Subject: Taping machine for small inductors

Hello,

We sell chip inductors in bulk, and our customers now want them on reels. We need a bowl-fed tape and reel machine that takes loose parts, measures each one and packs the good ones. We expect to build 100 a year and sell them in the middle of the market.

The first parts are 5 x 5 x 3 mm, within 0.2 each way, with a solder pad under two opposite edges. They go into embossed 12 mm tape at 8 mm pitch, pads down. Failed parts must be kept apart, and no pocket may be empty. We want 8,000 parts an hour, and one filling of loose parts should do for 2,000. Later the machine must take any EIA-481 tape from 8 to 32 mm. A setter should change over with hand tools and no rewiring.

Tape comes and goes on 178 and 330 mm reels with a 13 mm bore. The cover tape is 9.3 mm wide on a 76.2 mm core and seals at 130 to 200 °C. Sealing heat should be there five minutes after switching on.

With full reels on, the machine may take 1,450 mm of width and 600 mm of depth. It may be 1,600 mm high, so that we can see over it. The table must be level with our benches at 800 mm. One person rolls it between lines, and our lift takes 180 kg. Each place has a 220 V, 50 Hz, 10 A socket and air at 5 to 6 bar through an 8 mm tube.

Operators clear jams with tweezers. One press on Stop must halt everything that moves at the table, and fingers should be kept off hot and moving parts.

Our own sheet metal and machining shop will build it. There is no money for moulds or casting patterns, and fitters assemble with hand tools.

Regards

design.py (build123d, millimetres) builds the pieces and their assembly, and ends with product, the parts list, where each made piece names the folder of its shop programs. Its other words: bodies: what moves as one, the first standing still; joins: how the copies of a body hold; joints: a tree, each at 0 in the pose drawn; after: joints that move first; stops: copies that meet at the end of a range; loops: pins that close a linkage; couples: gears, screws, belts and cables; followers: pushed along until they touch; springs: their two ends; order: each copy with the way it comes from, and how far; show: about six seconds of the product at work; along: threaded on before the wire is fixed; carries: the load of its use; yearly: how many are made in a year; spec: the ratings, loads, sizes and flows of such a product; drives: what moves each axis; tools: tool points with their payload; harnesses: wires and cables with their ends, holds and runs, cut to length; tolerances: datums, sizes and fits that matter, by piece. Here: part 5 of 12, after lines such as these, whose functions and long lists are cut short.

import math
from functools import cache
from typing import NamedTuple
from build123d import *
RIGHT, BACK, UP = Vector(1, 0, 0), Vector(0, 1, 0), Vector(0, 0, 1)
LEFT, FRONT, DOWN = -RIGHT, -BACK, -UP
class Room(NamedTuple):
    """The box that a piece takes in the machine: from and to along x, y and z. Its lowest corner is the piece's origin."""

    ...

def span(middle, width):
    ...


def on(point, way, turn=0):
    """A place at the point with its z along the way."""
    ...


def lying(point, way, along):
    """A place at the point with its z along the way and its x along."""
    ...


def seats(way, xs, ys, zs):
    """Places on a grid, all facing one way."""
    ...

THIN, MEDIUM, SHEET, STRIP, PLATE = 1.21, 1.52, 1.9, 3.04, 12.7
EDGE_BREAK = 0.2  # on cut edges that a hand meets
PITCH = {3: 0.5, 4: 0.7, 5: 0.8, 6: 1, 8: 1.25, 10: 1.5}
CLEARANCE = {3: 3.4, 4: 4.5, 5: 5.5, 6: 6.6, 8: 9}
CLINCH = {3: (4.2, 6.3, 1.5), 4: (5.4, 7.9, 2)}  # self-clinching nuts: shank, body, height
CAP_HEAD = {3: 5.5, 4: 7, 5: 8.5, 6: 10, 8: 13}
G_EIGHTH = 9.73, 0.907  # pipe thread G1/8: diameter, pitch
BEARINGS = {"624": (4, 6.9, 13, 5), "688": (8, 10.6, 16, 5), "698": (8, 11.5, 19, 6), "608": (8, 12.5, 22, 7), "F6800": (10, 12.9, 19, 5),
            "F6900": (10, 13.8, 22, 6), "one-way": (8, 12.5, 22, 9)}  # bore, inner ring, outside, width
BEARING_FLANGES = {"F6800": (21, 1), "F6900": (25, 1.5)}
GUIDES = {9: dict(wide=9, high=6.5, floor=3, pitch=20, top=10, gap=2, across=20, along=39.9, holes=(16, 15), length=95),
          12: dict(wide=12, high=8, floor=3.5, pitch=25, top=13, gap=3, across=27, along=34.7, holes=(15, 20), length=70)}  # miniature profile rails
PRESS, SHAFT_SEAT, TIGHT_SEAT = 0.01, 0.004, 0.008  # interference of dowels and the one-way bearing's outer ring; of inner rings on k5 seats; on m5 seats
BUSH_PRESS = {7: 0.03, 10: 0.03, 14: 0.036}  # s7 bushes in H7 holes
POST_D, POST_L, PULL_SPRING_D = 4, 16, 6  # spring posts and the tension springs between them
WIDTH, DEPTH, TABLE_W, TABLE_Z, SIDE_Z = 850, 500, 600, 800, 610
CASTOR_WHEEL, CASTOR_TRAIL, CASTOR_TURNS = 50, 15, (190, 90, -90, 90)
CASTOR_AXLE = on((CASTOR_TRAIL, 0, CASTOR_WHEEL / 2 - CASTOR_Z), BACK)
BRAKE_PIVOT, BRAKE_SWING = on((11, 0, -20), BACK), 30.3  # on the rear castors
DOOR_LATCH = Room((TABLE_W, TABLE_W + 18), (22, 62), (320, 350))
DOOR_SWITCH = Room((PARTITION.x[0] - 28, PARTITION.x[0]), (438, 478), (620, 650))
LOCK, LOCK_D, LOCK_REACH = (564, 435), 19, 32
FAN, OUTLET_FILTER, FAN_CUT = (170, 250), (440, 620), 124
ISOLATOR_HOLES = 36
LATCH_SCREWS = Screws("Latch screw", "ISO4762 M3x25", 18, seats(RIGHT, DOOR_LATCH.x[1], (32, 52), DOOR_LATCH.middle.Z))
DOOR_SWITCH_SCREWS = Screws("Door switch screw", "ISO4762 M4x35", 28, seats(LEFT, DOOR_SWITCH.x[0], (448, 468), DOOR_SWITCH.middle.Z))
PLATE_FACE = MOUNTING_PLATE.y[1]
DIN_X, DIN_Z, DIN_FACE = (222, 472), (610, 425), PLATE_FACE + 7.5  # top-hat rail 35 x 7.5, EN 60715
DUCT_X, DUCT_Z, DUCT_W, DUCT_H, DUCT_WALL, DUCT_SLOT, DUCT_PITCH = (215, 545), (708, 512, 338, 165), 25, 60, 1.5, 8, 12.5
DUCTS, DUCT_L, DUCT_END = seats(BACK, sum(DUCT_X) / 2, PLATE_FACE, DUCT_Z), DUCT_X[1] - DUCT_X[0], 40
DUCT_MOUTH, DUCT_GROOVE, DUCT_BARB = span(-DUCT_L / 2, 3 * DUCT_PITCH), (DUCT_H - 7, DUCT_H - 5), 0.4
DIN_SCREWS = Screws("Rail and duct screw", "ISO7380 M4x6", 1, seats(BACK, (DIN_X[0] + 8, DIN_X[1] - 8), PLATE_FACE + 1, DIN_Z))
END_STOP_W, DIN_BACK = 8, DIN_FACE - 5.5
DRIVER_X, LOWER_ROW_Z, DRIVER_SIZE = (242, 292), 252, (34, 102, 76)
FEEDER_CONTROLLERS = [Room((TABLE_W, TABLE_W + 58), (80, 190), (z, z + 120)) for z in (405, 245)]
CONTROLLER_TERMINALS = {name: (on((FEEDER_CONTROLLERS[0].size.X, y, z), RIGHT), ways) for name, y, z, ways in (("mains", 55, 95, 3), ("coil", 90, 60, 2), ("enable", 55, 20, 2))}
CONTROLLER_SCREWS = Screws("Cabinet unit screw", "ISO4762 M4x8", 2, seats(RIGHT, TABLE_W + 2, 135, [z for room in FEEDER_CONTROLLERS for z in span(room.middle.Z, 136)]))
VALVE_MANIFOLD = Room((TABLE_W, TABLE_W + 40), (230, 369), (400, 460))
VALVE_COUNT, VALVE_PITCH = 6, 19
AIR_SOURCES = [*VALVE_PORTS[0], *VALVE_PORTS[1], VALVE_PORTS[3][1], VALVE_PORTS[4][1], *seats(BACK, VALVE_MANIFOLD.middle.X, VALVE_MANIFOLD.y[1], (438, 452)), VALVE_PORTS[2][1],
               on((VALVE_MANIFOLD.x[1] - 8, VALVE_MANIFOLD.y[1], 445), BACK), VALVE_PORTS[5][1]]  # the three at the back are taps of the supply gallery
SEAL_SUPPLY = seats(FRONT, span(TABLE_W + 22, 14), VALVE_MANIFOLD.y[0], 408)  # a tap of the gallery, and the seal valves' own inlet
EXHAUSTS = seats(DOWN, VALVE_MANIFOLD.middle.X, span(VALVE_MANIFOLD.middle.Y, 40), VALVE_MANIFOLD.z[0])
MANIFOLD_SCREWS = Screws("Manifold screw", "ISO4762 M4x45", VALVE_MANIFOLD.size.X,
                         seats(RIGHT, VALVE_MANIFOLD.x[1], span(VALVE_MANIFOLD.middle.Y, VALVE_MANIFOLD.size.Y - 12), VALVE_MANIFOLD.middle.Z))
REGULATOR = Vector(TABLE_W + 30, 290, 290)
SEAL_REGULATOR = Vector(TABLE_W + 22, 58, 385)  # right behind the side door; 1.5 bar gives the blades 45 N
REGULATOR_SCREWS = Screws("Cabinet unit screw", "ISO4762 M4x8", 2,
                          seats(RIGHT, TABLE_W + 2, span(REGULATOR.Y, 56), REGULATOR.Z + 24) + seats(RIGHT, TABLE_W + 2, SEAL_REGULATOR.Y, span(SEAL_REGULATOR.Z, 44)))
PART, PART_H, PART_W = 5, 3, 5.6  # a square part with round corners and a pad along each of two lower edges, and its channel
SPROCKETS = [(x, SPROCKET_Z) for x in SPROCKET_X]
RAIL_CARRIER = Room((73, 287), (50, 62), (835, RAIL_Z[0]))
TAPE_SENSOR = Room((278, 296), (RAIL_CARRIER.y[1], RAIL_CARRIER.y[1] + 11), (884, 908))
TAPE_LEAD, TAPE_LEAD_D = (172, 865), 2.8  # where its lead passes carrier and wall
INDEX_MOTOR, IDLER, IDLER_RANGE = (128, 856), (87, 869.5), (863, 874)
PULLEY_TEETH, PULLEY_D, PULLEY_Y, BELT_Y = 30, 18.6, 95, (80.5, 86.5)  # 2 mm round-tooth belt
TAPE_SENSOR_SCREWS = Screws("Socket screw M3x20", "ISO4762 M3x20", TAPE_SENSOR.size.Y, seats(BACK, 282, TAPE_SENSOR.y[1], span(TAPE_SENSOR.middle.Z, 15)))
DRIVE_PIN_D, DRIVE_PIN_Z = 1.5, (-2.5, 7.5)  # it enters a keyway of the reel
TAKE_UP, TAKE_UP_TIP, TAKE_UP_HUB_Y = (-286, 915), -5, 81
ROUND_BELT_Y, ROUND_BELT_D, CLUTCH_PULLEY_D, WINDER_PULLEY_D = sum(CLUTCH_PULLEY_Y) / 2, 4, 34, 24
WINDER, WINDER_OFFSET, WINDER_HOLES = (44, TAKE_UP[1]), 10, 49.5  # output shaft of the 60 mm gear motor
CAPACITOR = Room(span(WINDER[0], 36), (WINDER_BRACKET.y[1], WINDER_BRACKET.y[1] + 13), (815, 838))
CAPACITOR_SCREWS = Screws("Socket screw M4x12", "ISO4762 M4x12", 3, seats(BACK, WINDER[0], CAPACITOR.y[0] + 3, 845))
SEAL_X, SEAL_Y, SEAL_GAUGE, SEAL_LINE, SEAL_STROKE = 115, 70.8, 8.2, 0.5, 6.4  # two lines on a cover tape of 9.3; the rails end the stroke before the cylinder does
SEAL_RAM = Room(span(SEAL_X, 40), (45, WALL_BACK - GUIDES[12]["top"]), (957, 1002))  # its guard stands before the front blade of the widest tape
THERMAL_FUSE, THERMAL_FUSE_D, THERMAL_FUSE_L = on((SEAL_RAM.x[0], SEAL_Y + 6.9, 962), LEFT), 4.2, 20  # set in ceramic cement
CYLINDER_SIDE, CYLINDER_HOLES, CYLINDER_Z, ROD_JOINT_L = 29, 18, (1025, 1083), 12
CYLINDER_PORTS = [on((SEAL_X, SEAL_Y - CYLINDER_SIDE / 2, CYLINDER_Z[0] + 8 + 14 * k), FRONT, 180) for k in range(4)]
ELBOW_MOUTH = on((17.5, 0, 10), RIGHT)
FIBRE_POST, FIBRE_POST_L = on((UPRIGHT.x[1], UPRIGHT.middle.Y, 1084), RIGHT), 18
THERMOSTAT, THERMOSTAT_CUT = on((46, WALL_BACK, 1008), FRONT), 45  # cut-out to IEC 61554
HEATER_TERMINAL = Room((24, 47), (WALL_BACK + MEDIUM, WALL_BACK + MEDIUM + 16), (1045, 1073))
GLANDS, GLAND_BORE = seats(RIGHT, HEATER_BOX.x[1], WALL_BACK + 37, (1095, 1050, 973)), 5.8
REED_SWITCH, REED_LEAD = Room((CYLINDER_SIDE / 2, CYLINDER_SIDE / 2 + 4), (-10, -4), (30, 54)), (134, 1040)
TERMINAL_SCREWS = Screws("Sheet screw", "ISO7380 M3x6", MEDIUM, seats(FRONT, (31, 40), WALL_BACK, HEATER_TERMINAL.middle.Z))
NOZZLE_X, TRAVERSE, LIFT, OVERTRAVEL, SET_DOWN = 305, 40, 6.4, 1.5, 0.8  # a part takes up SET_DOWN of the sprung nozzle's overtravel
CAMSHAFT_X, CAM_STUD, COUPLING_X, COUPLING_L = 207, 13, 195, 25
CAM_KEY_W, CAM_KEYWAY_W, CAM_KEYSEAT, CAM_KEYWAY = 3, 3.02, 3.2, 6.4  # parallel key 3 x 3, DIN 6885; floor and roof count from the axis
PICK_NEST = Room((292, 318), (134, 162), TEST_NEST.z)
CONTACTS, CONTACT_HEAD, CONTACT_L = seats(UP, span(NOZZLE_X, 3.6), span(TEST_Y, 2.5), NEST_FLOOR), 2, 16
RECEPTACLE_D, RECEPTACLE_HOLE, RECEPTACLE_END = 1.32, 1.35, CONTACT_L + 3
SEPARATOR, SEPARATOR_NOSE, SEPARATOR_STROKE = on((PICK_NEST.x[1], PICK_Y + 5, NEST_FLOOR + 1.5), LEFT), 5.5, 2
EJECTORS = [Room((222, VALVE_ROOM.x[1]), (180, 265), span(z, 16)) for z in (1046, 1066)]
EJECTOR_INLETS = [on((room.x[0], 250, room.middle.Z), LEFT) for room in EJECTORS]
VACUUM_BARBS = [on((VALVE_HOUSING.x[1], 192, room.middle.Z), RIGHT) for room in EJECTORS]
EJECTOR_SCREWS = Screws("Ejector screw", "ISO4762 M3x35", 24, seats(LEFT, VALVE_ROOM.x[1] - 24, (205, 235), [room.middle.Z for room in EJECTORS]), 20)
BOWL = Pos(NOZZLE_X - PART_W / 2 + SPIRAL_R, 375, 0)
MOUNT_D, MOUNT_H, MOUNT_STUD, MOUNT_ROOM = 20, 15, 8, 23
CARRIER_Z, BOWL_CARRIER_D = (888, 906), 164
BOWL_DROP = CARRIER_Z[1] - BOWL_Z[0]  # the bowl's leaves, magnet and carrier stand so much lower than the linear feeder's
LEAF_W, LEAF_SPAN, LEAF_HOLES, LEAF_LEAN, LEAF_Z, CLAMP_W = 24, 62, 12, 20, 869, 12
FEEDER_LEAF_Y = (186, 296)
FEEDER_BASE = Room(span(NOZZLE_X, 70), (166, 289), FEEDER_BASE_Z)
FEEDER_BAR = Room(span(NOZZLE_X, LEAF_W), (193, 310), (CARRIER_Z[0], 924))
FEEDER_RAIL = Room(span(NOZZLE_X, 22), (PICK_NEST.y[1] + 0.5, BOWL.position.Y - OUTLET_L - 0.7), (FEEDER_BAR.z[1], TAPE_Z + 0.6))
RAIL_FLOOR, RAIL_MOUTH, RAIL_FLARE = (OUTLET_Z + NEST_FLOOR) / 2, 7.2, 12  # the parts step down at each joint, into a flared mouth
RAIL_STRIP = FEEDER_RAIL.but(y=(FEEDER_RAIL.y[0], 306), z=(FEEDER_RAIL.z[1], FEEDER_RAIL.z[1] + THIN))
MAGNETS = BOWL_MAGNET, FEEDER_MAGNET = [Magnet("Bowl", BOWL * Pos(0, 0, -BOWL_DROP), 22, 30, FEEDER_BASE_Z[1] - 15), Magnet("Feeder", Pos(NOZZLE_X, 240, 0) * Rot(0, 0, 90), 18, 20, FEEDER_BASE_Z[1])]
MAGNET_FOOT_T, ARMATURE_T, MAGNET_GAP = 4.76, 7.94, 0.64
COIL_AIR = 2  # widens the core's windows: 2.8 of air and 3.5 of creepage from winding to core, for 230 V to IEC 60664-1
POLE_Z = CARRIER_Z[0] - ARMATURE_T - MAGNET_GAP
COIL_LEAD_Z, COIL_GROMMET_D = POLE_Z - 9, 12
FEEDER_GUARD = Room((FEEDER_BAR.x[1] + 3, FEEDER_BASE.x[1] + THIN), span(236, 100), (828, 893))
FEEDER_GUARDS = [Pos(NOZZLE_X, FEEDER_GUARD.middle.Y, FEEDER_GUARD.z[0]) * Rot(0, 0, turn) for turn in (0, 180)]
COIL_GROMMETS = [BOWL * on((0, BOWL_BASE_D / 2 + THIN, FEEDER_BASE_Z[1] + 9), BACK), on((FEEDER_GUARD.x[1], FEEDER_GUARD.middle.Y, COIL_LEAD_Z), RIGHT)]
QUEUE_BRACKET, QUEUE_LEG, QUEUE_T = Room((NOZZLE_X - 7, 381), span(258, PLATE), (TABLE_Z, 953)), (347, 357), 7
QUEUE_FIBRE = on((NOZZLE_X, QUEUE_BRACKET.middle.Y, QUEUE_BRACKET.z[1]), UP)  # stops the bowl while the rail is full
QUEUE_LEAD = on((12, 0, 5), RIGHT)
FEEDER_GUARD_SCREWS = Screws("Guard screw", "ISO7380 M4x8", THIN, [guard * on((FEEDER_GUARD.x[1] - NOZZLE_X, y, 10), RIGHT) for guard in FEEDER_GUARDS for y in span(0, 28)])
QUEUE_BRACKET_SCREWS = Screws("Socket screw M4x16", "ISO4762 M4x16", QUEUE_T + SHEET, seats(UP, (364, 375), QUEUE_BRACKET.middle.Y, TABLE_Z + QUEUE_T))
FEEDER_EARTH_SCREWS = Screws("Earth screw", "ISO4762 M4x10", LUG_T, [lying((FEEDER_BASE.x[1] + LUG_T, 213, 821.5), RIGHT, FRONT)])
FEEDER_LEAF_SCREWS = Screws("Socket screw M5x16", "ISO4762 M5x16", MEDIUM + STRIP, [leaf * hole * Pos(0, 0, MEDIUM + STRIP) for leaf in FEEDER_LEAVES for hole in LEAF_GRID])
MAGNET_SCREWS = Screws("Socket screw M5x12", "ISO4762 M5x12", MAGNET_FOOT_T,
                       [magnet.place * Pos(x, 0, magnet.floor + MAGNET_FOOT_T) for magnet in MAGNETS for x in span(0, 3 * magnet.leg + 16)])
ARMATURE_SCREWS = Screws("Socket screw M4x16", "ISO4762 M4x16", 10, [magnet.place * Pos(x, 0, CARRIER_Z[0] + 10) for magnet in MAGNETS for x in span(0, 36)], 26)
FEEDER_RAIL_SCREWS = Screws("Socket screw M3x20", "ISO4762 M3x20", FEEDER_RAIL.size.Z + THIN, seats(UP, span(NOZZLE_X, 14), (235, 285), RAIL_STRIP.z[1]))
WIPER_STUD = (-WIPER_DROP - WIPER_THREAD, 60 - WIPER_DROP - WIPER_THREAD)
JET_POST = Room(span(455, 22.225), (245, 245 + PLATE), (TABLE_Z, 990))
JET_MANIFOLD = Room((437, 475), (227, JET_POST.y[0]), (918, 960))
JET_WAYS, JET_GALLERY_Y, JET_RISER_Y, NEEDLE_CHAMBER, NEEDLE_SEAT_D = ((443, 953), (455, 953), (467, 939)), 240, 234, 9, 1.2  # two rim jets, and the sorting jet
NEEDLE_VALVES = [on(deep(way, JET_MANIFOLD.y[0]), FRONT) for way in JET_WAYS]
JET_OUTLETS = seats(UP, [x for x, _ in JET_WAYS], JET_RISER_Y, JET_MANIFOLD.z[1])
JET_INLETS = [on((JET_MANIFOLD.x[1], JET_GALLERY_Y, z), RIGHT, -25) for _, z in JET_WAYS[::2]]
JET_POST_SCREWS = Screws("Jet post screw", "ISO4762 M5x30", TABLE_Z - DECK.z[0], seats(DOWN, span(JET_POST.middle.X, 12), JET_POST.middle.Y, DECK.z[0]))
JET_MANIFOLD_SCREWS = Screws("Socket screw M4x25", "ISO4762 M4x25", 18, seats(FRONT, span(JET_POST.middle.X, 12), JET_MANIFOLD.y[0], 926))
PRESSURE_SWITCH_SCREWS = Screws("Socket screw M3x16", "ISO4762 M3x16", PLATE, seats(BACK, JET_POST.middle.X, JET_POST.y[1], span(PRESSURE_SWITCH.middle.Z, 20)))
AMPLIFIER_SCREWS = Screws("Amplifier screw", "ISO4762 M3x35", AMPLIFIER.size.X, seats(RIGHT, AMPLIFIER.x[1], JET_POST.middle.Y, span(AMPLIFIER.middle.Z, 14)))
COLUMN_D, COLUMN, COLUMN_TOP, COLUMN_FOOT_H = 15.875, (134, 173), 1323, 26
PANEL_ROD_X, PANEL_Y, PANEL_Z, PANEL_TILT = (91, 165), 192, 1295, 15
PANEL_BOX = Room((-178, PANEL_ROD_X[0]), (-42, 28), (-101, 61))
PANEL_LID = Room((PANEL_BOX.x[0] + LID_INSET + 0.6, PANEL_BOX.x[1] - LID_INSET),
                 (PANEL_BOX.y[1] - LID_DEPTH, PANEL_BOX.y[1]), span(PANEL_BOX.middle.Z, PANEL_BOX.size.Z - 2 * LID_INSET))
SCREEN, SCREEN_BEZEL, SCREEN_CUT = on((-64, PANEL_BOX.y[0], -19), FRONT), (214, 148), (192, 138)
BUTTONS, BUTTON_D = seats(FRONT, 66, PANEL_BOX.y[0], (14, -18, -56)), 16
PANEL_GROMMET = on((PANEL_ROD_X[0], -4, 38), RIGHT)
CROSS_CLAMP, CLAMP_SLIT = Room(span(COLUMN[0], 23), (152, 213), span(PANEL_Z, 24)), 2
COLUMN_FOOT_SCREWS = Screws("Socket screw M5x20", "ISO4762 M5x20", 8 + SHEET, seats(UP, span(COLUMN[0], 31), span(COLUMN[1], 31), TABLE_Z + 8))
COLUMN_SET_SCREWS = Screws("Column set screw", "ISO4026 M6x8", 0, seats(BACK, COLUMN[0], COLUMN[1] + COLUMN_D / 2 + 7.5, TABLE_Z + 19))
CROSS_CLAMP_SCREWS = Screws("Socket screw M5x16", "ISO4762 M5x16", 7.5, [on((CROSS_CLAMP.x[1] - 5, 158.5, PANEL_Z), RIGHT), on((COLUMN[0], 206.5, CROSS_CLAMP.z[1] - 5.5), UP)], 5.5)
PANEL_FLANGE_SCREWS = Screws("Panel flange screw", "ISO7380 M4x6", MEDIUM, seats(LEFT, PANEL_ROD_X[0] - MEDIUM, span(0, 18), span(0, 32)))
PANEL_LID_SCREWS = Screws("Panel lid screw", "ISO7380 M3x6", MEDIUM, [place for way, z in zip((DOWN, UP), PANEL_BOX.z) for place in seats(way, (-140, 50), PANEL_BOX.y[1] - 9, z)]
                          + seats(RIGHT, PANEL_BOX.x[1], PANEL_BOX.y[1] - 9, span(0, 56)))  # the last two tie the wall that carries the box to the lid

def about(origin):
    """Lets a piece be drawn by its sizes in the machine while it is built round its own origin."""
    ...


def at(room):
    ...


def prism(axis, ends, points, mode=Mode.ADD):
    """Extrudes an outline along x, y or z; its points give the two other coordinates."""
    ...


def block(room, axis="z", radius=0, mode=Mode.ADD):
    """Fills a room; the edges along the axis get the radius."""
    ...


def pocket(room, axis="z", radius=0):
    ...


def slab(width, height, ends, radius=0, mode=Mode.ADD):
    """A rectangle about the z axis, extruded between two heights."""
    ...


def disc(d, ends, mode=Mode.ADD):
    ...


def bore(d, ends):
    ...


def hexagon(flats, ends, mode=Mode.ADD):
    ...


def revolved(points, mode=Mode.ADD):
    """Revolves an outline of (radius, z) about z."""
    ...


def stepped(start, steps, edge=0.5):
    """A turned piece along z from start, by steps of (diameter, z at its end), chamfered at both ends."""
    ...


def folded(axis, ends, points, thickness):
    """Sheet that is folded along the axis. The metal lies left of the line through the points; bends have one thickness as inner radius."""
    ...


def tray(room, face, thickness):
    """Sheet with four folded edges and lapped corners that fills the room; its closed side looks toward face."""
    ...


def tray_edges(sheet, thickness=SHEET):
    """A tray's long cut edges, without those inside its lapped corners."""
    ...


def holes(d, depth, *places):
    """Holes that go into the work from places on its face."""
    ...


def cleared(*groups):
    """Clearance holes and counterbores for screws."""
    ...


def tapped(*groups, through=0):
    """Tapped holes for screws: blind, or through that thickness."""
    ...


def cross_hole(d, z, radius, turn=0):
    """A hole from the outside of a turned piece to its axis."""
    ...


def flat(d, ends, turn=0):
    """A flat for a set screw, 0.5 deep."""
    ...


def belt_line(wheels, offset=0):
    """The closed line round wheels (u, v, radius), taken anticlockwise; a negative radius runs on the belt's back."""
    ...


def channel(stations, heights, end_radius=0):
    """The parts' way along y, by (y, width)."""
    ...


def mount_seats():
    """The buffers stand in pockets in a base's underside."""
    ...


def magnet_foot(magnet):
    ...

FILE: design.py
def core_window(magnet):
    return POLE_Z - magnet.floor - MAGNET_FOOT_T - magnet.leg / 2


def magnet_core(magnet):
    """Core, former and coil have the pole faces as z = 0."""
    with BuildPart() as core:
        slab(3 * magnet.leg + 2 * COIL_AIR, magnet.stack, (-core_window(magnet) - magnet.leg / 2, 0))
        with GridLocations(1.5 * magnet.leg + COIL_AIR, 0, 2, 1):
            slab(magnet.leg / 2 + COIL_AIR, magnet.stack, (-core_window(magnet), 0), mode=Mode.SUBTRACT)
    return core.part


def coil_former(magnet):
    leg, stack, ends = magnet.leg, magnet.stack, (-core_window(magnet), -0.5)
    with BuildPart() as former:
        slab(leg + 2.4, stack + 2.4, ends, 1.2)
        with Locations((0, 0, ends[0]), (0, 0, ends[1] - 1)):
            slab(2 * (leg + COIL_AIR) - 0.6, stack + leg + 3.4, (0, 1), leg / 2 + 1.7)
        slab(leg + 0.4, stack + 0.4, ends, mode=Mode.SUBTRACT)
    return former.part


def magnet_coil(magnet):
    leg, stack, ends = magnet.leg, magnet.stack, (1 - core_window(magnet), -1.5)
    with BuildPart() as coil:
        slab(2 * leg - 1.6, stack + leg - 1.6, ends, leg / 2 - 0.8)
        slab(leg + 2.4, stack + 2.4, ends, 1.2, Mode.SUBTRACT)
    return coil.part


def armature(magnet):
    with BuildPart() as plate:
        slab(3 * magnet.leg + 2 * COIL_AIR, magnet.stack + 4, (-ARMATURE_T, 0), 2)
        with about(BOWL.position + UP * (CARRIER_Z[0] - BOWL_DROP)):
            tapped(ARMATURE_SCREWS, through=ARMATURE_T)
    return plate.part


def make_bowl_magnet_foot():
    return magnet_foot(BOWL_MAGNET)


def make_bowl_magnet_core():
    return magnet_core(BOWL_MAGNET)


def make_bowl_coil_former():
    return coil_former(BOWL_MAGNET)


def make_bowl_magnet_coil():
    return magnet_coil(BOWL_MAGNET)


def make_bowl_armature():
    return armature(BOWL_MAGNET)


def make_feeder_magnet_foot():
    return magnet_foot(FEEDER_MAGNET)


def make_feeder_magnet_core():
    return magnet_core(FEEDER_MAGNET)


def make_feeder_coil_former():
    return coil_former(FEEDER_MAGNET)


def make_feeder_magnet_coil():
    return magnet_coil(FEEDER_MAGNET)


def make_feeder_armature():
    return armature(FEEDER_MAGNET)


def leaf_line(end, z):
    """A point (y, z) on the seat of the linear feeder's front (0) or rear (1) leaf."""
    return FEEDER_LEAF_Y[end] + (z - LEAF_Z) * math.tan(math.radians(LEAF_LEAN)), z


def make_feeder_base():
    low, high = FEEDER_BASE.z
    with BuildPart() as base, about(FEEDER_BASE):
        prism("x", FEEDER_BASE.x, [leaf_line(0, low), leaf_line(1, low), leaf_line(1, high), leaf_line(0, high)])
        mount_seats()
        tapped(MAGNET_SCREWS, FEEDER_LEAF_SCREWS, FEEDER_GUARD_SCREWS, FEEDER_EARTH_SCREWS)
    return base.part


def make_feeder_bar():
    (low, high), knee = FEEDER_BAR.z, leaf_line(1, CARRIER_Z[1])
    with BuildPart() as bar, about(FEEDER_BAR):
        prism("x", FEEDER_BAR.x, [leaf_line(0, low), leaf_line(1, low), knee, (knee[0], high), leaf_line(0, high)])
        cleared(ARMATURE_SCREWS)
        tapped(FEEDER_RAIL_SCREWS, FEEDER_LEAF_SCREWS)
    return bar.part


def make_feeder_rail():
    (left, right), (front, back), neck = FEEDER_RAIL.x, FEEDER_RAIL.y, RAIL_STRIP.y[1]
    with BuildPart() as rail, about(FEEDER_RAIL):
        prism("z", FEEDER_RAIL.z, [(left, front), (right, front), (right, neck), (right - 4.5, neck + 6, 5), (right - 4.5, back), (left, back)])
        channel([(front, PART_W), (back - RAIL_FLARE, PART_W), (back, RAIL_MOUTH)], (RAIL_FLOOR, FEEDER_RAIL.z[1]))
        cleared(FEEDER_RAIL_SCREWS)
    return rail.part


def make_rail_strip():
    with BuildPart() as strip, about(RAIL_STRIP):
        block(RAIL_STRIP, "z", 1)
        pocket(Room(span(NOZZLE_X, 2.5), span(RAIL_STRIP.middle.Y, 120), RAIL_STRIP.z), "z", 1)  # a needle frees jams through it
        cleared(FEEDER_RAIL_SCREWS)
    return strip.part


def make_feeder_guard():
    (left, right), (low, high) = FEEDER_GUARD.x, FEEDER_GUARD.z
    with BuildPart() as guard, about(FEEDER_GUARDS[0].position):
        folded("y", FEEDER_GUARD.y, [(right, low), (right, high), (left, high)], THIN)
        holes(COIL_GROMMET_D, THIN, COIL_GROMMETS[1])
        cleared(FEEDER_GUARD_SCREWS)
    return guard.part


def make_queue_bracket():
    (left, right), (low, high), (near, far) = QUEUE_BRACKET.x, QUEUE_BRACKET.z, QUEUE_LEG
    with BuildPart() as bracket, about(QUEUE_BRACKET):
        prism("y", QUEUE_BRACKET.y, [(left, high - QUEUE_T), (near, high - QUEUE_T, 5), (near, low), (right, low), (right, low + QUEUE_T), (far, low + QUEUE_T, 2.5), (far, high, 5), (left, high)])
        holes(4, QUEUE_T, QUEUE_FIBRE)
        cleared(QUEUE_BRACKET_SCREWS)
    return bracket.part


def make_jet_post():
    with BuildPart() as post, about(JET_POST):
        block(JET_POST)
        tapped(JET_POST_SCREWS, AMPLIFIER_SCREWS)
        tapped(JET_MANIFOLD_SCREWS, through=PLATE)
        cleared(PRESSURE_SWITCH_SCREWS)
    return post.part


def make_jet_manifold():
    """The air goes from a gallery at the back through each needle's seat into its chamber, and from there up to the hose."""
    with BuildPart() as manifold, about(JET_MANIFOLD):
        block(JET_MANIFOLD, "y", 3)
        for inlet, (x, _) in zip(JET_INLETS, JET_WAYS[::2]):
            holes(5 - PITCH[5], JET_MANIFOLD.x[1] - x + 1.4, inlet)
        holes(NEEDLE_SEAT_D, JET_GALLERY_Y - JET_MANIFOLD.y[0], *NEEDLE_VALVES)
        holes(5 - PITCH[5], NEEDLE_CHAMBER, *NEEDLE_VALVES)
        for outlet, (_, z) in zip(JET_OUTLETS, JET_WAYS):
            holes(3 - PITCH[3], JET_MANIFOLD.z[1] - z, outlet)
        holes(5, 5, *JET_INLETS, *NEEDLE_VALVES)
        holes(3, 3.5, *JET_OUTLETS)
        cleared(JET_MANIFOLD_SCREWS)
    return manifold.part


# ================================================================ operator panel
def make_column_foot():
    with BuildPart() as foot:
        stepped(0, [(56, 8), (32, COLUMN_FOOT_H)])
        Hole(COLUMN_D / 2 + 0.015)
        cross_hole(6, COLUMN_SET_SCREWS.places[0].position.Z - TABLE_Z, 16, 90)
        with about((*COLUMN, TABLE_Z)):
            cleared(COLUMN_FOOT_SCREWS)
    return foot.part


def make_column():
    with BuildPart() as column:
        stepped(0, [(COLUMN_D, COLUMN_TOP - TABLE_Z)], 0.3)
        flat(COLUMN_D, span(COLUMN_SET_SCREWS.places[0].position.Z - TABLE_Z, 10), 90)
    return column.part


def make_panel_rod():
    with BuildPart() as rod:
        stepped(0, [(COLUMN_D, PANEL_ROD_X[1] - PANEL_ROD_X[0])], 0.3)
        flat(COLUMN_D, span(10.5, 8))
    return rod.part


def make_cross_clamp():
    with BuildPart() as clamp, about(CROSS_CLAMP):
        block(CROSS_CLAMP)
        holes(COLUMN_D + 0.03, CROSS_CLAMP.size.Z, on((*COLUMN, CROSS_CLAMP.z[1]), UP))
        holes(COLUMN_D + 0.03, CROSS_CLAMP.size.X, on((CROSS_CLAMP.x[1], PANEL_Y, PANEL_Z), RIGHT))
        pocket(CROSS_CLAMP.but(x=span(COLUMN[0], CLAMP_SLIT), y=(CROSS_CLAMP.y[0], COLUMN[1])))
        pocket(CROSS_CLAMP.but(y=(PANEL_Y, CROSS_CLAMP.y[1]), z=span(PANEL_Z, CLAMP_SLIT)))
        cleared(CROSS_CLAMP_SCREWS)
        tapped(CROSS_CLAMP_SCREWS, through=11)
    return clamp.part


def make_panel_flange():
    with BuildPart() as flange:
        stepped(0, [(46, 6), (28, 15)])
        Hole(COLUMN_D / 2 + 0.015)
        cross_hole(5, 10.5, 14)
        with Locations(on((PANEL_ROD_X[0], 0, 0), RIGHT).inverse()):
            tapped(PANEL_FLANGE_SCREWS, through=6)
    return flange.part


def make_panel_box(deburred=True):
    with BuildPart() as box, about(PANEL_BOX):
        tray(PANEL_BOX, FRONT, MEDIUM)
        if deburred:
            chamfer(tray_edges(box, MEDIUM), EDGE_BREAK)
        with Locations(SCREEN):
            slab(*SCREEN_CUT, (-MEDIUM, 0), 1, Mode.SUBTRACT)
        holes(BUTTON_D + 0.2, MEDIUM, *BUTTONS)
        holes(20, MEDIUM, PANEL_GROMMET)
        cleared(PANEL_FLANGE_SCREWS, PANEL_LID_SCREWS)
    return box.part


def make_panel_lid():
    with BuildPart() as lid, about(PANEL_LID):
        tray(PANEL_LID, BACK, MEDIUM)
        tapped(PANEL_LID_SCREWS, through=MEDIUM)
    return lid.part


# ================================================================ bought: fasteners, bearings and drive parts
@cache
def make_screw(standard, d, length):
    with BuildPart() as screw:
        tip = [(0, -length), (0.38 * d, -length), (d / 2, 0.12 * d - length), (d / 2, 0)]
        head, top, key = {"ISO4762": ([(CAP_HEAD[d] / 2, 0), (CAP_HEAD[d] / 2, 0.9 * d), (CAP_HEAD[d] / 2 - 0.1 * d, d)], d, {3: 2.5, 4: 3, 5: 4, 6: 5, 8: 6}),
                          "ISO7380": ([(0.95 * d, 0), (0.95 * d, 0.08 * d), (0.86 * d, 0.22 * d), (0.39 * d, 0.55 * d)], 0.55 * d, {3: 2, 4: 2.5, 5: 3}),
                          "ISO4026": ([], 0, {3: 1.5, 4: 2, 5: 2.5, 6: 3, 8: 4})}[standard]
        revolved([*tip, *head, (0, top)])
        hexagon(key[d], (top - 0.6 * key[d], top), Mode.SUBTRACT)
    return screw.part


def fitted(*groups, frame=Location()):
    return [frame * place * make_screw(screws.standard, screws.d, screws.length) for screws in groups for place in screws.places]


def make_dowel(d, length):
    with BuildPart() as pin:
        stepped(0, [(d + PRESS, length)], 0.1 * d)
    return pin.part


def driven(dowels):
    return each([place * Pos(0, 0, -dowels.length) for place in dowels.places], make_dowel(dowels.d, dowels.length))


def each(places, piece):
    return [place * piece for place in places]


@cache
def make_ring(inside, outside, width):
    with BuildPart() as ring:
        disc(outside, (0, width))
        Hole(inside / 2)
    return ring.part


def make_inner_ring(bearing):
    inside, between, _, width = BEARINGS[bearing]
    return make_ring(inside, between, width)


def make_outer_ring(bearing):
    _, between, outside, width = BEARINGS[bearing]
    with BuildPart() as ring:
        disc(outside, (0, width))
        if bearing in BEARING_FLANGES:
            disc(BEARING_FLANGES[bearing][0], (0, BEARING_FLANGES[bearing][1]))
        Hole(between / 2 + 0.3)
    return ring.part


@cache
def make_nut(d, flats, height):
    with BuildPart() as nut:
        hexagon(flats, (0, height))
        Hole(d / 2)
    return nut.part


def make_clinch_nut(d):
    shank, body, height = CLINCH[d]
    with BuildPart() as nut:
        disc(shank, (-0.9, 0))
        disc(body, (0, height))
        Hole(d / 2)
    return nut.part


def make_earth_stud():
    with BuildPart() as stud:
        revolved([(0, 0), (2.5, 0), (2.5, 19.4), (1.9, 20), (0, 20)])
    return stud.part


def make_lock_nut():
    with BuildPart() as nut:
        hexagon(13, (0, 6.8))
        revolved([(0, 6.8), (6.1, 6.8), (5.2, 9.2), (0, 9.2)])
        Hole(4)
    return nut.part


@cache
def make_shoulder_screw(shoulder, length, thread):
    head = 0.75 * shoulder
    with BuildPart() as screw:
        stepped(-5, [(thread, 0), (shoulder - 0.04, length), (1.5 * shoulder + 1, length + head)], 0.4)
        hexagon(shoulder / 2, (length + head / 3, length + head), Mode.SUBTRACT)
    return screw.part


def make_spring_post():
    with BuildPart() as post:
        stepped(-5, [(3, 0), (POST_D, POST_L - 1.2), (POST_D + 1.5, POST_L)], 0.3)
    return post.part


@cache
def make_pillar(d, flats, length, stud):
    with BuildPart() as pillar:
        hexagon(flats, (0, length))
        disc(d, (-stud, 0))
        bore(d, (length - 2 * d, length))
    return pillar.part


def make_set_collar():
    with BuildPart() as collar:
        stepped(0, [(12, 8)])
        Hole(3)
        cross_hole(4, 4, 6, -90)
    return collar.part


def make_flanged_bush():
    with BuildPart() as bush:
        stepped(-1, [(15, 0), (10 + BUSH_PRESS[10], 9)], 0.2)
        Hole(4)
    return bush.part


def make_cam_key():
    with BuildPart() as key:
        block(Room((0, CAM_KEY_W), span(0, CAM_KEY_W), (0, 16)), "x", 1.4)
    return key.part


def make_coupling():
    with BuildPart() as coupling:
        stepped(0, [(19, 9), (16, COUPLING_L - 9), (19, COUPLING_L)])
        Hole(4)
        for z in (5, COUPLING_L - 5):
            cross_hole(4, z, 9.5)
    return coupling.part

@cache
def make_guide_rail(size, **cut):
    guide = {**GUIDES[size], **cut}
    with BuildPart() as rail:
        slab(guide["length"], guide["wide"], (0, guide["high"]))
        with GridLocations(0, guide["wide"], 1, 2):
            slab(guide["length"], 1.6, (guide["high"] - 3, guide["high"] - 1.4), mode=Mode.SUBTRACT)
        with GridLocations(guide["pitch"], 0, guide["length"] // guide["pitch"] + 1, 1):
            bore(3.5, (0, guide["floor"]))
            bore(6, (guide["floor"], guide["high"]))
    return rail.part


@cache
def make_carriage(size):
    guide = GUIDES[size]
    with BuildPart() as carriage:
        slab(guide["along"], guide["across"], (guide["gap"], guide["top"]), 1)
        slab(guide["along"], guide["wide"] + 0.1, (0, guide["high"] + 0.05), mode=Mode.SUBTRACT)
        with GridLocations(0, guide["wide"], 1, 2):
            slab(guide["along"], 1.5, (guide["high"] - 2.95, guide["high"] - 1.45))
        with GridLocations(*guide["holes"], 2, 2):
            bore(3, (guide["top"] - 3.5, guide["top"]))
    return carriage.part


def make_winder_shaft():
    with BuildPart() as shaft:
        stepped(-9.9, [(8, 30)])
        flat(8, (15, 30), 90)
    return shaft.part


def make_winder_case():
    with BuildPart() as case:
        with Locations((0, -WINDER_OFFSET)):
            slab(60, 60, (-38, 0), 5)
            stepped(-105, [(59, -38)], 2)
            with GridLocations(WINDER_HOLES, WINDER_HOLES, 2, 2):
                bore(4, (-8, 0))
        disc(18, (0, 3))
        bore(8.1, (-10, 3))
    return case.part


def make_run_capacitor():
    with BuildPart() as capacitor, about(CAPACITOR):
        block(CAPACITOR, "z", 1.5)
        block(Room(span(WINDER[0], 10), (CAPACITOR.y[0], CAPACITOR.y[0] + 3), (CAPACITOR.middle.Z, 850)), "y", 4)
        cleared(CAPACITOR_SCREWS)
    return capacitor.part


def make_toothed_pulley(shaft):
    with BuildPart() as pulley:
        stepped(0, [(16, 7), (22, 8), (PULLEY_D, 15), (22, 16)], 0.3)
        with PolarLocations(PULLEY_D / 2, PULLEY_TEETH):
            slab(1.5, 1.2, (8, 15), mode=Mode.SUBTRACT)
        bore(shaft, (0, 16))
        cross_hole(4, 3.5, 8, 90)
    return pulley.part


def make_index_belt():
    back, (x0, z0) = 0.7, INDEX_MOTOR
    wheels = [(SPROCKETS[0], PULLEY_D / 2), (IDLER, -BEARINGS["698"][2] / 2 - back), (INDEX_MOTOR, PULLEY_D / 2)]
    inside, outside = (belt_line([(x - x0, z - z0, radius) for (x, z), radius in wheels], offset) for offset in (0, back))
    count, pulleys = round(inside.length / 2), [Vector(x - x0, z - z0) for (x, z), radius in wheels if radius > 0]
    teeth = [lying(inside @ (k / count), UP, inside % (k / count)) for k in range(count)]
    with BuildPart() as belt:
        with BuildSketch():
            add(Face(outside, [inside]))
            with Locations(*[tooth for tooth in teeth if all((tooth.position - pulley).length > PULLEY_D / 2 + 1 for pulley in pulleys)]):  # without the teeth in mesh
                Circle(0.6)
        extrude(amount=BELT_Y[1] - BELT_Y[0])
    return belt.part


def make_round_belt():
    path = belt_line([(0, 0, CLUTCH_PULLEY_D / 2), (WINDER[0] - TAKE_UP[0], 0, WINDER_PULLEY_D / 2)])
    with BuildPart() as belt:
        with BuildSketch(Plane(path @ 0, z_dir=path % 0)):
            Circle(ROUND_BELT_D / 2)
        sweep(path=path)
    return belt.part


def make_drive_pin():
    with BuildPart() as pin:
        stepped(DRIVE_PIN_Z[0], [(DRIVE_PIN_D + PRESS, DRIVE_PIN_Z[1])], 0.2)
    return pin.part


def make_hub_knob():
    with BuildPart() as knob:
        stepped(0, [(5, 26), (12, 34), (23, 44)], 0.8)
        with PolarLocations(13.5, 6, 30):
            bore(8, (34, 44))
    return knob.part


def make_rubber_mount():
    with BuildPart() as mount:
        stepped(-MOUNT_STUD, [(6, 0), (MOUNT_D, MOUNT_H)])
        bore(6, (MOUNT_H - 6, MOUNT_H))
    return mount.part


# ================================================================ bought: cabinet fittings
def make_castor_stem():
    with BuildPart() as stem:
        stepped(-12, [(12, -5), (38, 0), (10, 15)], 0.8)
    return stem.part


def make_castor_fork(braked=False):
    axle = CASTOR_AXLE.position.Z
    with BuildPart() as fork:
        stepped(-15, [(42, -5)], 2)
        with GridLocations(0, 26, 1, 2):
            prism("y", span(0, 2), [(-15, -13), (15, -13), (CASTOR_TRAIL + 12, axle - 8, 8), (CASTOR_TRAIL - 8, axle - 8, 8)])
        bore(12.1, (-12, -5))
        with Locations(CASTOR_AXLE):
            stepped(-16, [(11, -14), (6, 14), (11, 16)], 1)
        if braked:
            holes(3.1, 28, BRAKE_PIVOT * Pos(0, 0, 14))
    return fork.part


def make_castor_pedal():
    x, z = BRAKE_PIVOT.position.X, BRAKE_PIVOT.position.Z
    with BuildPart() as pedal:
        prism("y", span(0, 23.6), [(x - 3, z - 3, 2.5), (x + 30, z - 3, 6), (x + 50, z + 2), (x + 49.5, z + 4), (x + 28, z, 8), (x + 16, z + 3, 8), (x - 3, z + 3, 2.5)])
        with Locations(BRAKE_PIVOT):
            stepped(-15, [(5, -14.1), (3, 14.1), (5, 15)], 0.3)
    return pedal.part


def make_castor_wheel():
    rim = CASTOR_WHEEL / 2
    with BuildPart() as wheel:
        revolved([(3.05, -11.8), (8, -11.8), (9, -8), (16, -8), (17, -11), (rim, -11, 5), (rim, 11, 5), (17, 11), (16, 8), (9, 8), (8, 11.8), (3.05, 11.8)])
    return wheel.part


@cache
def make_lead_bush():
    with BuildPart() as bush:
        stepped(-RAIL_CARRIER.size.Y, [(6.2, 0), (9, 1.5)])
        Hole(TAPE_LEAD_D / 2)
    return bush.part


def make_grommet(hole, passage, sheet):
    inner, neck = passage / 2, hole / 2
    lip = neck + (2.5 if passage else 1.5)
    with BuildPart() as grommet:
        revolved([(inner, -sheet - 2), (lip, -sheet - 2, 1.4), (lip, -sheet), (neck, -sheet), (neck, 0), (lip, 0), (lip, 2, 1.4), (inner, 2)])
    return grommet.part


def make_gland():
    with BuildPart() as gland:
        revolved([(0, -8), (6, -8), (6, 5), (7.4, 5), (7.4, 19, 3), (0, 19)])
        hexagon(15, (0, 3))
        hexagon(15, (5, 14))
        Hole(GLAND_BORE / 2)
    return gland.part


def make_tie_mount():
    with BuildPart() as mount:
        slab(19, 19, (0, 1.5), 2)
        slab(9, 8, (1.5, 5), 1)
        slab(5, 8, (1.5, 3.5), mode=Mode.SUBTRACT)
    return mount.part


def make_foam_strip(length, width, thickness):
    with BuildPart() as strip:
        slab(length, width, (0, thickness))
    return strip.part


def make_door_latch():
    with BuildPart() as latch, about(DOOR_LATCH):
        block(DOOR_LATCH, "x", 2)
        with Locations(on((DOOR_LATCH.x[1] - 4.5, DOOR_LATCH.y[0], DOOR_LATCH.middle.Z), FRONT)):
            disc(8, (0, DOOR_LATCH.y[0] - SHEET))
        cleared(LATCH_SCREWS)
    return latch.part


def make_door_switch():
    with BuildPart() as switch, about(DOOR_SWITCH):
        block(DOOR_SWITCH, "x", 2)
        with Locations(on((DOOR_SWITCH.x[0] + 7, DOOR_SWITCH.y[1], DOOR_SWITCH.middle.Z), BACK)):
            disc(8, (0, DEPTH - SHEET - DOOR_SWITCH.y[1]))
        cleared(DOOR_SWITCH_SCREWS)
    return switch.part


def make_lock_housing():
    with BuildPart() as housing:
        stepped(-SHEET - 19.9, [(LOCK_D, 0), (24, 3)])
        Hole(6.5)
    return housing.part


def make_lock_cam():
    with BuildPart() as cam:
        disc(12.9, (-SHEET - 20, 3))
        block(Room((-LOCK_REACH, 9), span(0, 16), (-SHEET - 22, -SHEET - 20)), "z", 6)
        slab(2, 8, (-6, 3), mode=Mode.SUBTRACT)
    return cam.part


def snap_in(width, height, depth):
    """A body that goes through a cut-out in the cabinet's sheet, with a catch at two sides."""
    slab(width - 0.4, height - 0.4, (-depth, 0), 1.5)
    slab(width + 1, height / 3, (-SHEET - 2, -SHEET))


def louvred_front():
    slab(148.5, 148.5, (0, 12), 6)
    with GridLocations(0, 12, 1, 10):
        slab(124, 6, (4, 12), mode=Mode.SUBTRACT)


def make_filter_fan():
    with BuildPart() as fan:
        louvred_front()
        snap_in(FAN_CUT, FAN_CUT, 60)
        revolved([(22, -60), (57, -60), (57, 6), (22, 6)], Mode.SUBTRACT)
    return fan.part


def make_outlet_filter():
    with BuildPart() as outlet:
        louvred_front()
        snap_in(FAN_CUT, FAN_CUT, 16)
        slab(112, 112, (-16, 6), mode=Mode.SUBTRACT)
    return outlet.part


def make_isolator_plate():
    with BuildPart() as plate:
        slab(48, 48, (0, 5), 4)
        Hole(3.05)
        with GridLocations(ISOLATOR_HOLES, ISOLATOR_HOLES, 2, 2):
            Hole(CLEARANCE[4] / 2)
    return plate.part


def make_isolator_knob():
    with BuildPart() as knob:
        stepped(-SHEET - 8, [(6, 5.05), (29, 11)])
        slab(9, 34, (8, 25), 4)
    return knob.part


def make_isolator_body():
    with BuildPart() as body:
        slab(45, 45, (-40, 0), 4)
        bore(6.1, (-8, 0))
        with GridLocations(ISOLATOR_HOLES, ISOLATOR_HOLES, 2, 2):
            bore(4, (-8, 0))
    return body.part


def make_air_inlet():
    with BuildPart() as union:
        stepped(-26, [(13, -20), (16, 0), (13, 12)])
        hexagon(19, (0, 6))
        Hole(4)
    return union.part


def make_air_valve_body():
    with BuildPart() as body:
        slab(24, 42, (-30, -SHEET), 8)
        stepped(-SHEET - 1, [(16, 6)])
        bore(8.1, (-12, 6))
        with GridLocations(0, 22, 1, 2):
            stepped(-40, [(14, -38), (11, -37), (15, -29)])
    return body.part


def make_air_valve_knob():
    with BuildPart() as knob:
        stepped(-12, [(8, 6.05), (26, 12)])
        slab(9, 44, (9, 25), 4)
        holes(7, 9, on((4.5, 15, 18), RIGHT))  # for a padlock
    return knob.part


def make_silencer():
    with BuildPart() as silencer:
        stepped(-6, [(G_EIGHTH[0], 1)])
        hexagon(13, (0, 4))
        revolved([(0, 4), (5.5, 4), (4, 20), (0, 20)])
    return silencer.part


# ================================================================ bought: electrics and air
def make_top_hat_rail():
    with BuildPart() as rail, about((DIN_X[0], PLATE_FACE, DIN_Z[0])):
        half = [(0, 13.5), (6.5, 13.5), (6.5, 17.5), (7.5, 17.5), (7.5, 12.5), (1, 12.5)]
        prism("x", DIN_X, [(PLATE_FACE + y, DIN_Z[0] + z) for y, z in half + [(y, -z) for y, z in half[::-1]]])
        cleared(DIN_SCREWS)
    return rail.part


def make_wiring_duct(length, windows=()):
    """Slotted duct along x; its fingers are broken out where thick cables leave it or other ducts meet it."""
    with BuildPart() as duct:
        slab(length, DUCT_W, (0, DUCT_H))
        slab(length, DUCT_W - 2 * DUCT_WALL, (DUCT_WALL, DUCT_H), mode=Mode.SUBTRACT)
        with GridLocations(0, DUCT_W, 1, 2):
            slab(length, 2 * DUCT_BARB, DUCT_GROOVE, mode=Mode.SUBTRACT)
        with GridLocations(DUCT_PITCH, 0, int(length / DUCT_PITCH), 1):
            slab(DUCT_SLOT, DUCT_W, (6, DUCT_H), mode=Mode.SUBTRACT)
        for window in windows:
            pocket(Room(window, span(0, DUCT_W), (6, DUCT_H)))
        with GridLocations(length / 2 - DUCT_END, 0, 3, 1):
            Hole(CLEARANCE[4] / 2)
    return duct.part


def make_duct_lid(length):
    """Snaps into the grooves of the duct's fingers."""
    half, (tip, catch) = DUCT_W / 2, DUCT_GROOVE
    with BuildPart() as lid:
        prism("x", span(0, length), [(0, DUCT_H), (half, DUCT_H), (half, catch), (half - DUCT_BARB, catch), (half + 0.3, tip), (half + 1, tip), (half + 1, DUCT_H + 1), (0, DUCT_H + 1)])
        mirror(about=Plane.XZ)
    return lid.part


def make_rail_device(width, height, depth, nose, shoulder):
    """A unit whose clip takes the flanges of a top-hat rail; its back is z = 0."""
    face = DIN_FACE - DIN_BACK
    with BuildPart() as device:
        slab(width, height, (0, shoulder))
        slab(width, nose, (shoulder, depth))
        slab(width, 35, (face - 1, face), mode=Mode.SUBTRACT)
        slab(width, 33.8, (0, face - 1), mode=Mode.SUBTRACT)
    return device.part


def make_stepper_driver():
    width, height, depth = DRIVER_SIZE
    with BuildPart() as driver:
        slab(width, height + 18, (0, 3), 2)
        slab(width, height, (3, depth))
        with Locations(on((width / 2, 0, 40), RIGHT)), GridLocations(0, 8, 1, 8):
            slab(height, 4, (-8, 0), mode=Mode.SUBTRACT)
        with GridLocations(0, 112, 1, 2):
            Hole(CLEARANCE[4] / 2)
    return driver.part


def make_feeder_controller():
    room = FEEDER_CONTROLLERS[0]
    with BuildPart() as controller, about(room):
        block(room, "y", 2)
        block(room.but(x=(TABLE_W, TABLE_W + 2), y=span(room.middle.Y, 60), z=span(room.middle.Z, 148)), "x", 4)
        with Locations(on((room.middle.X, room.y[0], room.middle.Z), FRONT)):
            stepped(0, [(26, 2), (20, 14)])
            pocket(Room(span(0, 40), (26, 44), (-0.6, 0)))  # display
            block(Room(span(0, 14), (-46, -26), (0, 4)), "z", 1)  # rocker switch
        for place, ways in CONTROLLER_TERMINALS.values():
            with Locations(at(room) * place):
                slab(5.08 * ways + 4, 12, (-2, 0), 1, Mode.SUBTRACT)
                with GridLocations(5.08, 0, ways, 1):
                    slab(4.6, 9, (-2, 0))
        cleared(CONTROLLER_SCREWS)
    return controller.part


def make_valve_manifold():
    with BuildPart() as manifold, about(VALVE_MANIFOLD):
        block(VALVE_MANIFOLD)
        with Locations(on(VALVE_MANIFOLD.middle + RIGHT * VALVE_MANIFOLD.size.X / 2, RIGHT)), GridLocations(VALVE_PITCH, 0, VALVE_COUNT, 1):
            slab(18, 56, (0, 27))
            block(Room(span(0, 17), (28, 62), (2, 45)), "y", 2)
        with Locations(*AIR_SOURCES, *SEAL_SUPPLY):  # sunk push-in collets
            bore(11, (-3, 0))
            stepped(-4, [(6.5, -1), (9, 0)], 0.3)
        holes(G_EIGHTH[0], 8, *EXHAUSTS)
        cleared(MANIFOLD_SCREWS)
    return manifold.part


def make_filter_regulator():
    with BuildPart() as regulator:
        slab(40, 40, (-18, 18), 4)
        stepped(-88, [(10, -76), (34, -18), (28, 68)], 2)
        with Locations(on((0, -20, 0), FRONT)):
            stepped(0, [(12, 6), (40, 24)], 1)
        block(Room((-30, -28), span(0, 70), (-18, 32)), "x", 4)
        block(Room((-28, -20), span(0, 30), (-18, 18)))
        with about(REGULATOR):
            cleared(REGULATOR_SCREWS)
    return regulator.part


def make_seal_regulator():
    with BuildPart() as regulator:
        slab(28, 26, (-13, 13), 1)
        with Locations(on((14, 0, 0), RIGHT)):
            stepped(0, [(18, 14), (24, 36)], 1.5)
        with Locations(on((0, -13, 0), FRONT)):
            stepped(0, [(10, 4), (30, 18)], 1)
        block(Room((-22, -20), span(0, 26), span(0, 56)), "x", 4)
        block(Room((-20, -14), span(0, 20), span(0, 26)))
        with about(SEAL_REGULATOR):
            cleared(REGULATOR_SCREWS)
    return regulator.part


def make_barrel_sensor(d, length):
    """Threaded sensor; its face is z = 0 and looks along z."""
    with BuildPart() as sensor:
        stepped(-length - 6, [(d - 1, -length), (d, 0)], 0.3)
    return sensor.part


def make_tape_sensor():
    with BuildPart() as sensor, about(TAPE_SENSOR):
        block(TAPE_SENSOR, "y", 1)
        holes(4, 0.5, *seats(UP, span(TAPE_SENSOR.middle.X + 2, 6), TAPE_SENSOR.y[1] - 4, TAPE_SENSOR.z[1]))  # lenses, beside the line of the pockets' holes
        cleared(TAPE_SENSOR_SCREWS)
    return sensor.part


def make_fibre_head():
    with BuildPart() as head:
        stepped(-10, [(4, 0), (5.5, 14)], 0.3)
        hexagon(7, (0, 2.5))
    return head.part


def make_spot_fibre_head():
    with BuildPart() as head:
        stepped(-6, [(3, 0), (4.5, 13)], 0.3)
        hexagon(5, (9, 12))
    return head.part


def make_angled_fibre_head():
    with BuildPart() as head:
        stepped(-10, [(4, 0.5)], 0.3)
        hexagon(7, (0, 9))
        with Locations(QUEUE_LEAD):
            stepped(-QUEUE_LEAD.position.X, [(4, 0)], 0.3)
    return head.part


def make_fibre_post():
    with BuildPart() as post:
        stepped(-6, [(4, 0), (8, FIBRE_POST_L)])
        hexagon(9, (0, 3))
        pocket(Room(span(0, 8), span(0, 4), (FIBRE_POST_L - 4, FIBRE_POST_L - 1.5)))
    return post.part


def make_elbow(height):
    """Push-in elbow M5 for 4 mm hose; a taller one has a throttle screw on top."""
    with BuildPart() as elbow:
        stepped(-4, [(5, 0), (7, 4), (9.5, 15), (5, height)], 0.4)
        hexagon(8, (0, 4))
        with Locations(ELBOW_MOUTH):
            stepped(-17.5, [(9, -2.5), (6, -1.5), (9, 0)], 0.4)
            bore(4, (-11.5, 0))
            bore(2, (-17.5, -11.5))
        bore(2, (-4, 11))
    return elbow.part


def make_hose_barb(hose_bore):
    with BuildPart() as barb:
        stepped(-3, [(3, 0), (hose_bore + 0.6, 6)], 0.2)
        hexagon(4.5, (0, 2))
        Hole(0.7)
    return barb.part


def make_nozzle_cap():
    with BuildPart() as cap:
        hexagon(9, (0, 11))
        stepped(11, [(3, 16)], 0.2)
        bore(4, (0, 6))
        Hole(0.9)
    return cap.part


def make_wiper_stud():
    with BuildPart() as stud:
        stepped(WIPER_STUD[0], [(5, WIPER_STUD[1])])
    return stud.part


def make_jet_tube():
    with BuildPart() as jet:
        stepped(-45, [(2.5, -6), (5, 0), (2.6, 9)], 0.2)
        hexagon(7, (0, 4))
        bore(1.2, (-43, 9))
        with Locations(on((0, 0, -42.2), (BACK + DOWN).normalized())):
            bore(0.8, (0, 4))
    return jet.part


def make_needle_valve():
    """Its point stands in the manifold's seat, and shuts it 1.2 further in."""
    with BuildPart() as valve:
        stepped(-4.5, [(5, 0), (4, 7), (8, 12)], 0.4)
        hexagon(7, (0, 3))
        revolved([(0, -NEEDLE_CHAMBER - 0.8), (0.2, -NEEDLE_CHAMBER - 0.8), (0.8, 2.2 - NEEDLE_CHAMBER), (0.8, -4.5), (0, -4.5)])
    return valve.part


def make_seal_cylinder_body():
    length = CYLINDER_Z[1] - CYLINDER_Z[0]
    with BuildPart() as body:
        slab(CYLINDER_SIDE, CYLINDER_SIDE, (0, length), 3)
        block(REED_SWITCH, "z", 0.8)
        bore(8.1, (0, 25))
        with GridLocations(CYLINDER_HOLES, CYLINDER_HOLES, 2, 2):
            bore(4, (length - 8, length))
        with about((SEAL_X, SEAL_Y, CYLINDER_Z[0])):
            holes(5, 4.5, *CYLINDER_PORTS)
    return body.part


def make_seal_cylinder_rod():
    end = SEAL_RAM.z[1] + ROD_JOINT_L - CYLINDER_Z[0]
    with BuildPart() as rod:
        stepped(end, [(8, 25)])
        bore(4, (end, end + 10))
    return rod.part


def make_rod_joint():
    with BuildPart() as joint:
        stepped(-7, [(4, ROD_JOINT_L + 7)])
        hexagon(10, (0, ROD_JOINT_L))
    return joint.part


def make_thermocouple():
    with BuildPart() as probe:
        stepped(-10, [(4, 0), (3.5, 6)], 0.3)
        hexagon(6, (0, 3))
    return probe.part


def make_thermal_fuse():
    with BuildPart() as fuse:
        stepped(-THERMAL_FUSE_L, [(THERMAL_FUSE_D, 2)], 0.3)
    return fuse.part


def make_thermostat():
    with BuildPart() as case:
        slab(48, 48, (0, 4), 2)
        slab(THERMOSTAT_CUT - 0.3, THERMOSTAT_CUT - 0.3, (-56, 0), 1)
        pocket(Room(span(0, 42), (-9, 21), (3.5, 4)))
    return case.part


def make_thermostat_keys():
    with BuildPart() as keys, Locations((0, -17, 4)):
        slab(44, 11, (0, 0.4), 1)
        with GridLocations(10, 0, 4, 1):
            slab(7, 6, (0.4, 1.4), 2)
    return keys.part


def make_clamp_frame(width, height):
    """Pushed over a panel unit from behind, against the sheet."""
    with BuildPart() as frame:
        slab(width + 4, height + 4, (-MEDIUM - 8, -MEDIUM), 1)
        slab(width - 0.3, height - 0.3, (-MEDIUM - 8, -MEDIUM), 1, Mode.SUBTRACT)
    return frame.part


def make_heater_terminal():
    with BuildPart() as terminal, about(HEATER_TERMINAL):
        block(HEATER_TERMINAL, "y", 2)
        tapped(TERMINAL_SCREWS)
    return terminal.part


def make_test_contact():
    """It plugs into its receptacle, and is pulled out upward when it is worn."""
    with BuildPart() as contact:
        disc(1.02, (-CONTACT_L, 0))
        disc(1.4, (-CONTACT_HEAD, 0))
        revolved([(0, 0), (0.45, 0), (0.15, 0.3), (0, 0.3)])  # the plunger, which the part presses in with 0.2 N
    return contact.part


def make_contact_receptacle():
    with BuildPart() as receptacle:
        disc(RECEPTACLE_D, (-RECEPTACLE_END, -CONTACT_HEAD))
        bore(1, (-CONTACT_L - 0.5, 0))
    return receptacle.part


def make_separator_body():
    with BuildPart() as body:
        stepped(-16, [(3, -10), (8, SEPARATOR_NOSE)], 0.3)
        hexagon(10, (-4, 0))
        bore(2.06, (-2, SEPARATOR_NOSE))
    return body.part


def make_separator_pin():
    with BuildPart() as pin:
        stepped(-2, [(2, PICK_NEST.x[1] - NOZZLE_X - PART_W / 2 - 0.5)], 0.2)
    return pin.part


def make_ejector():
    with BuildPart() as ejector, about(EJECTORS[0]):
        block(EJECTORS[0], "x", 1)
        holes(5, 4.5, EJECTOR_INLETS[0])
        holes(2.5, 25, VACUUM_BARBS[0])  # the vacuum port, without the face seal that it comes with
        cleared(EJECTOR_SCREWS)
    return ejector.part
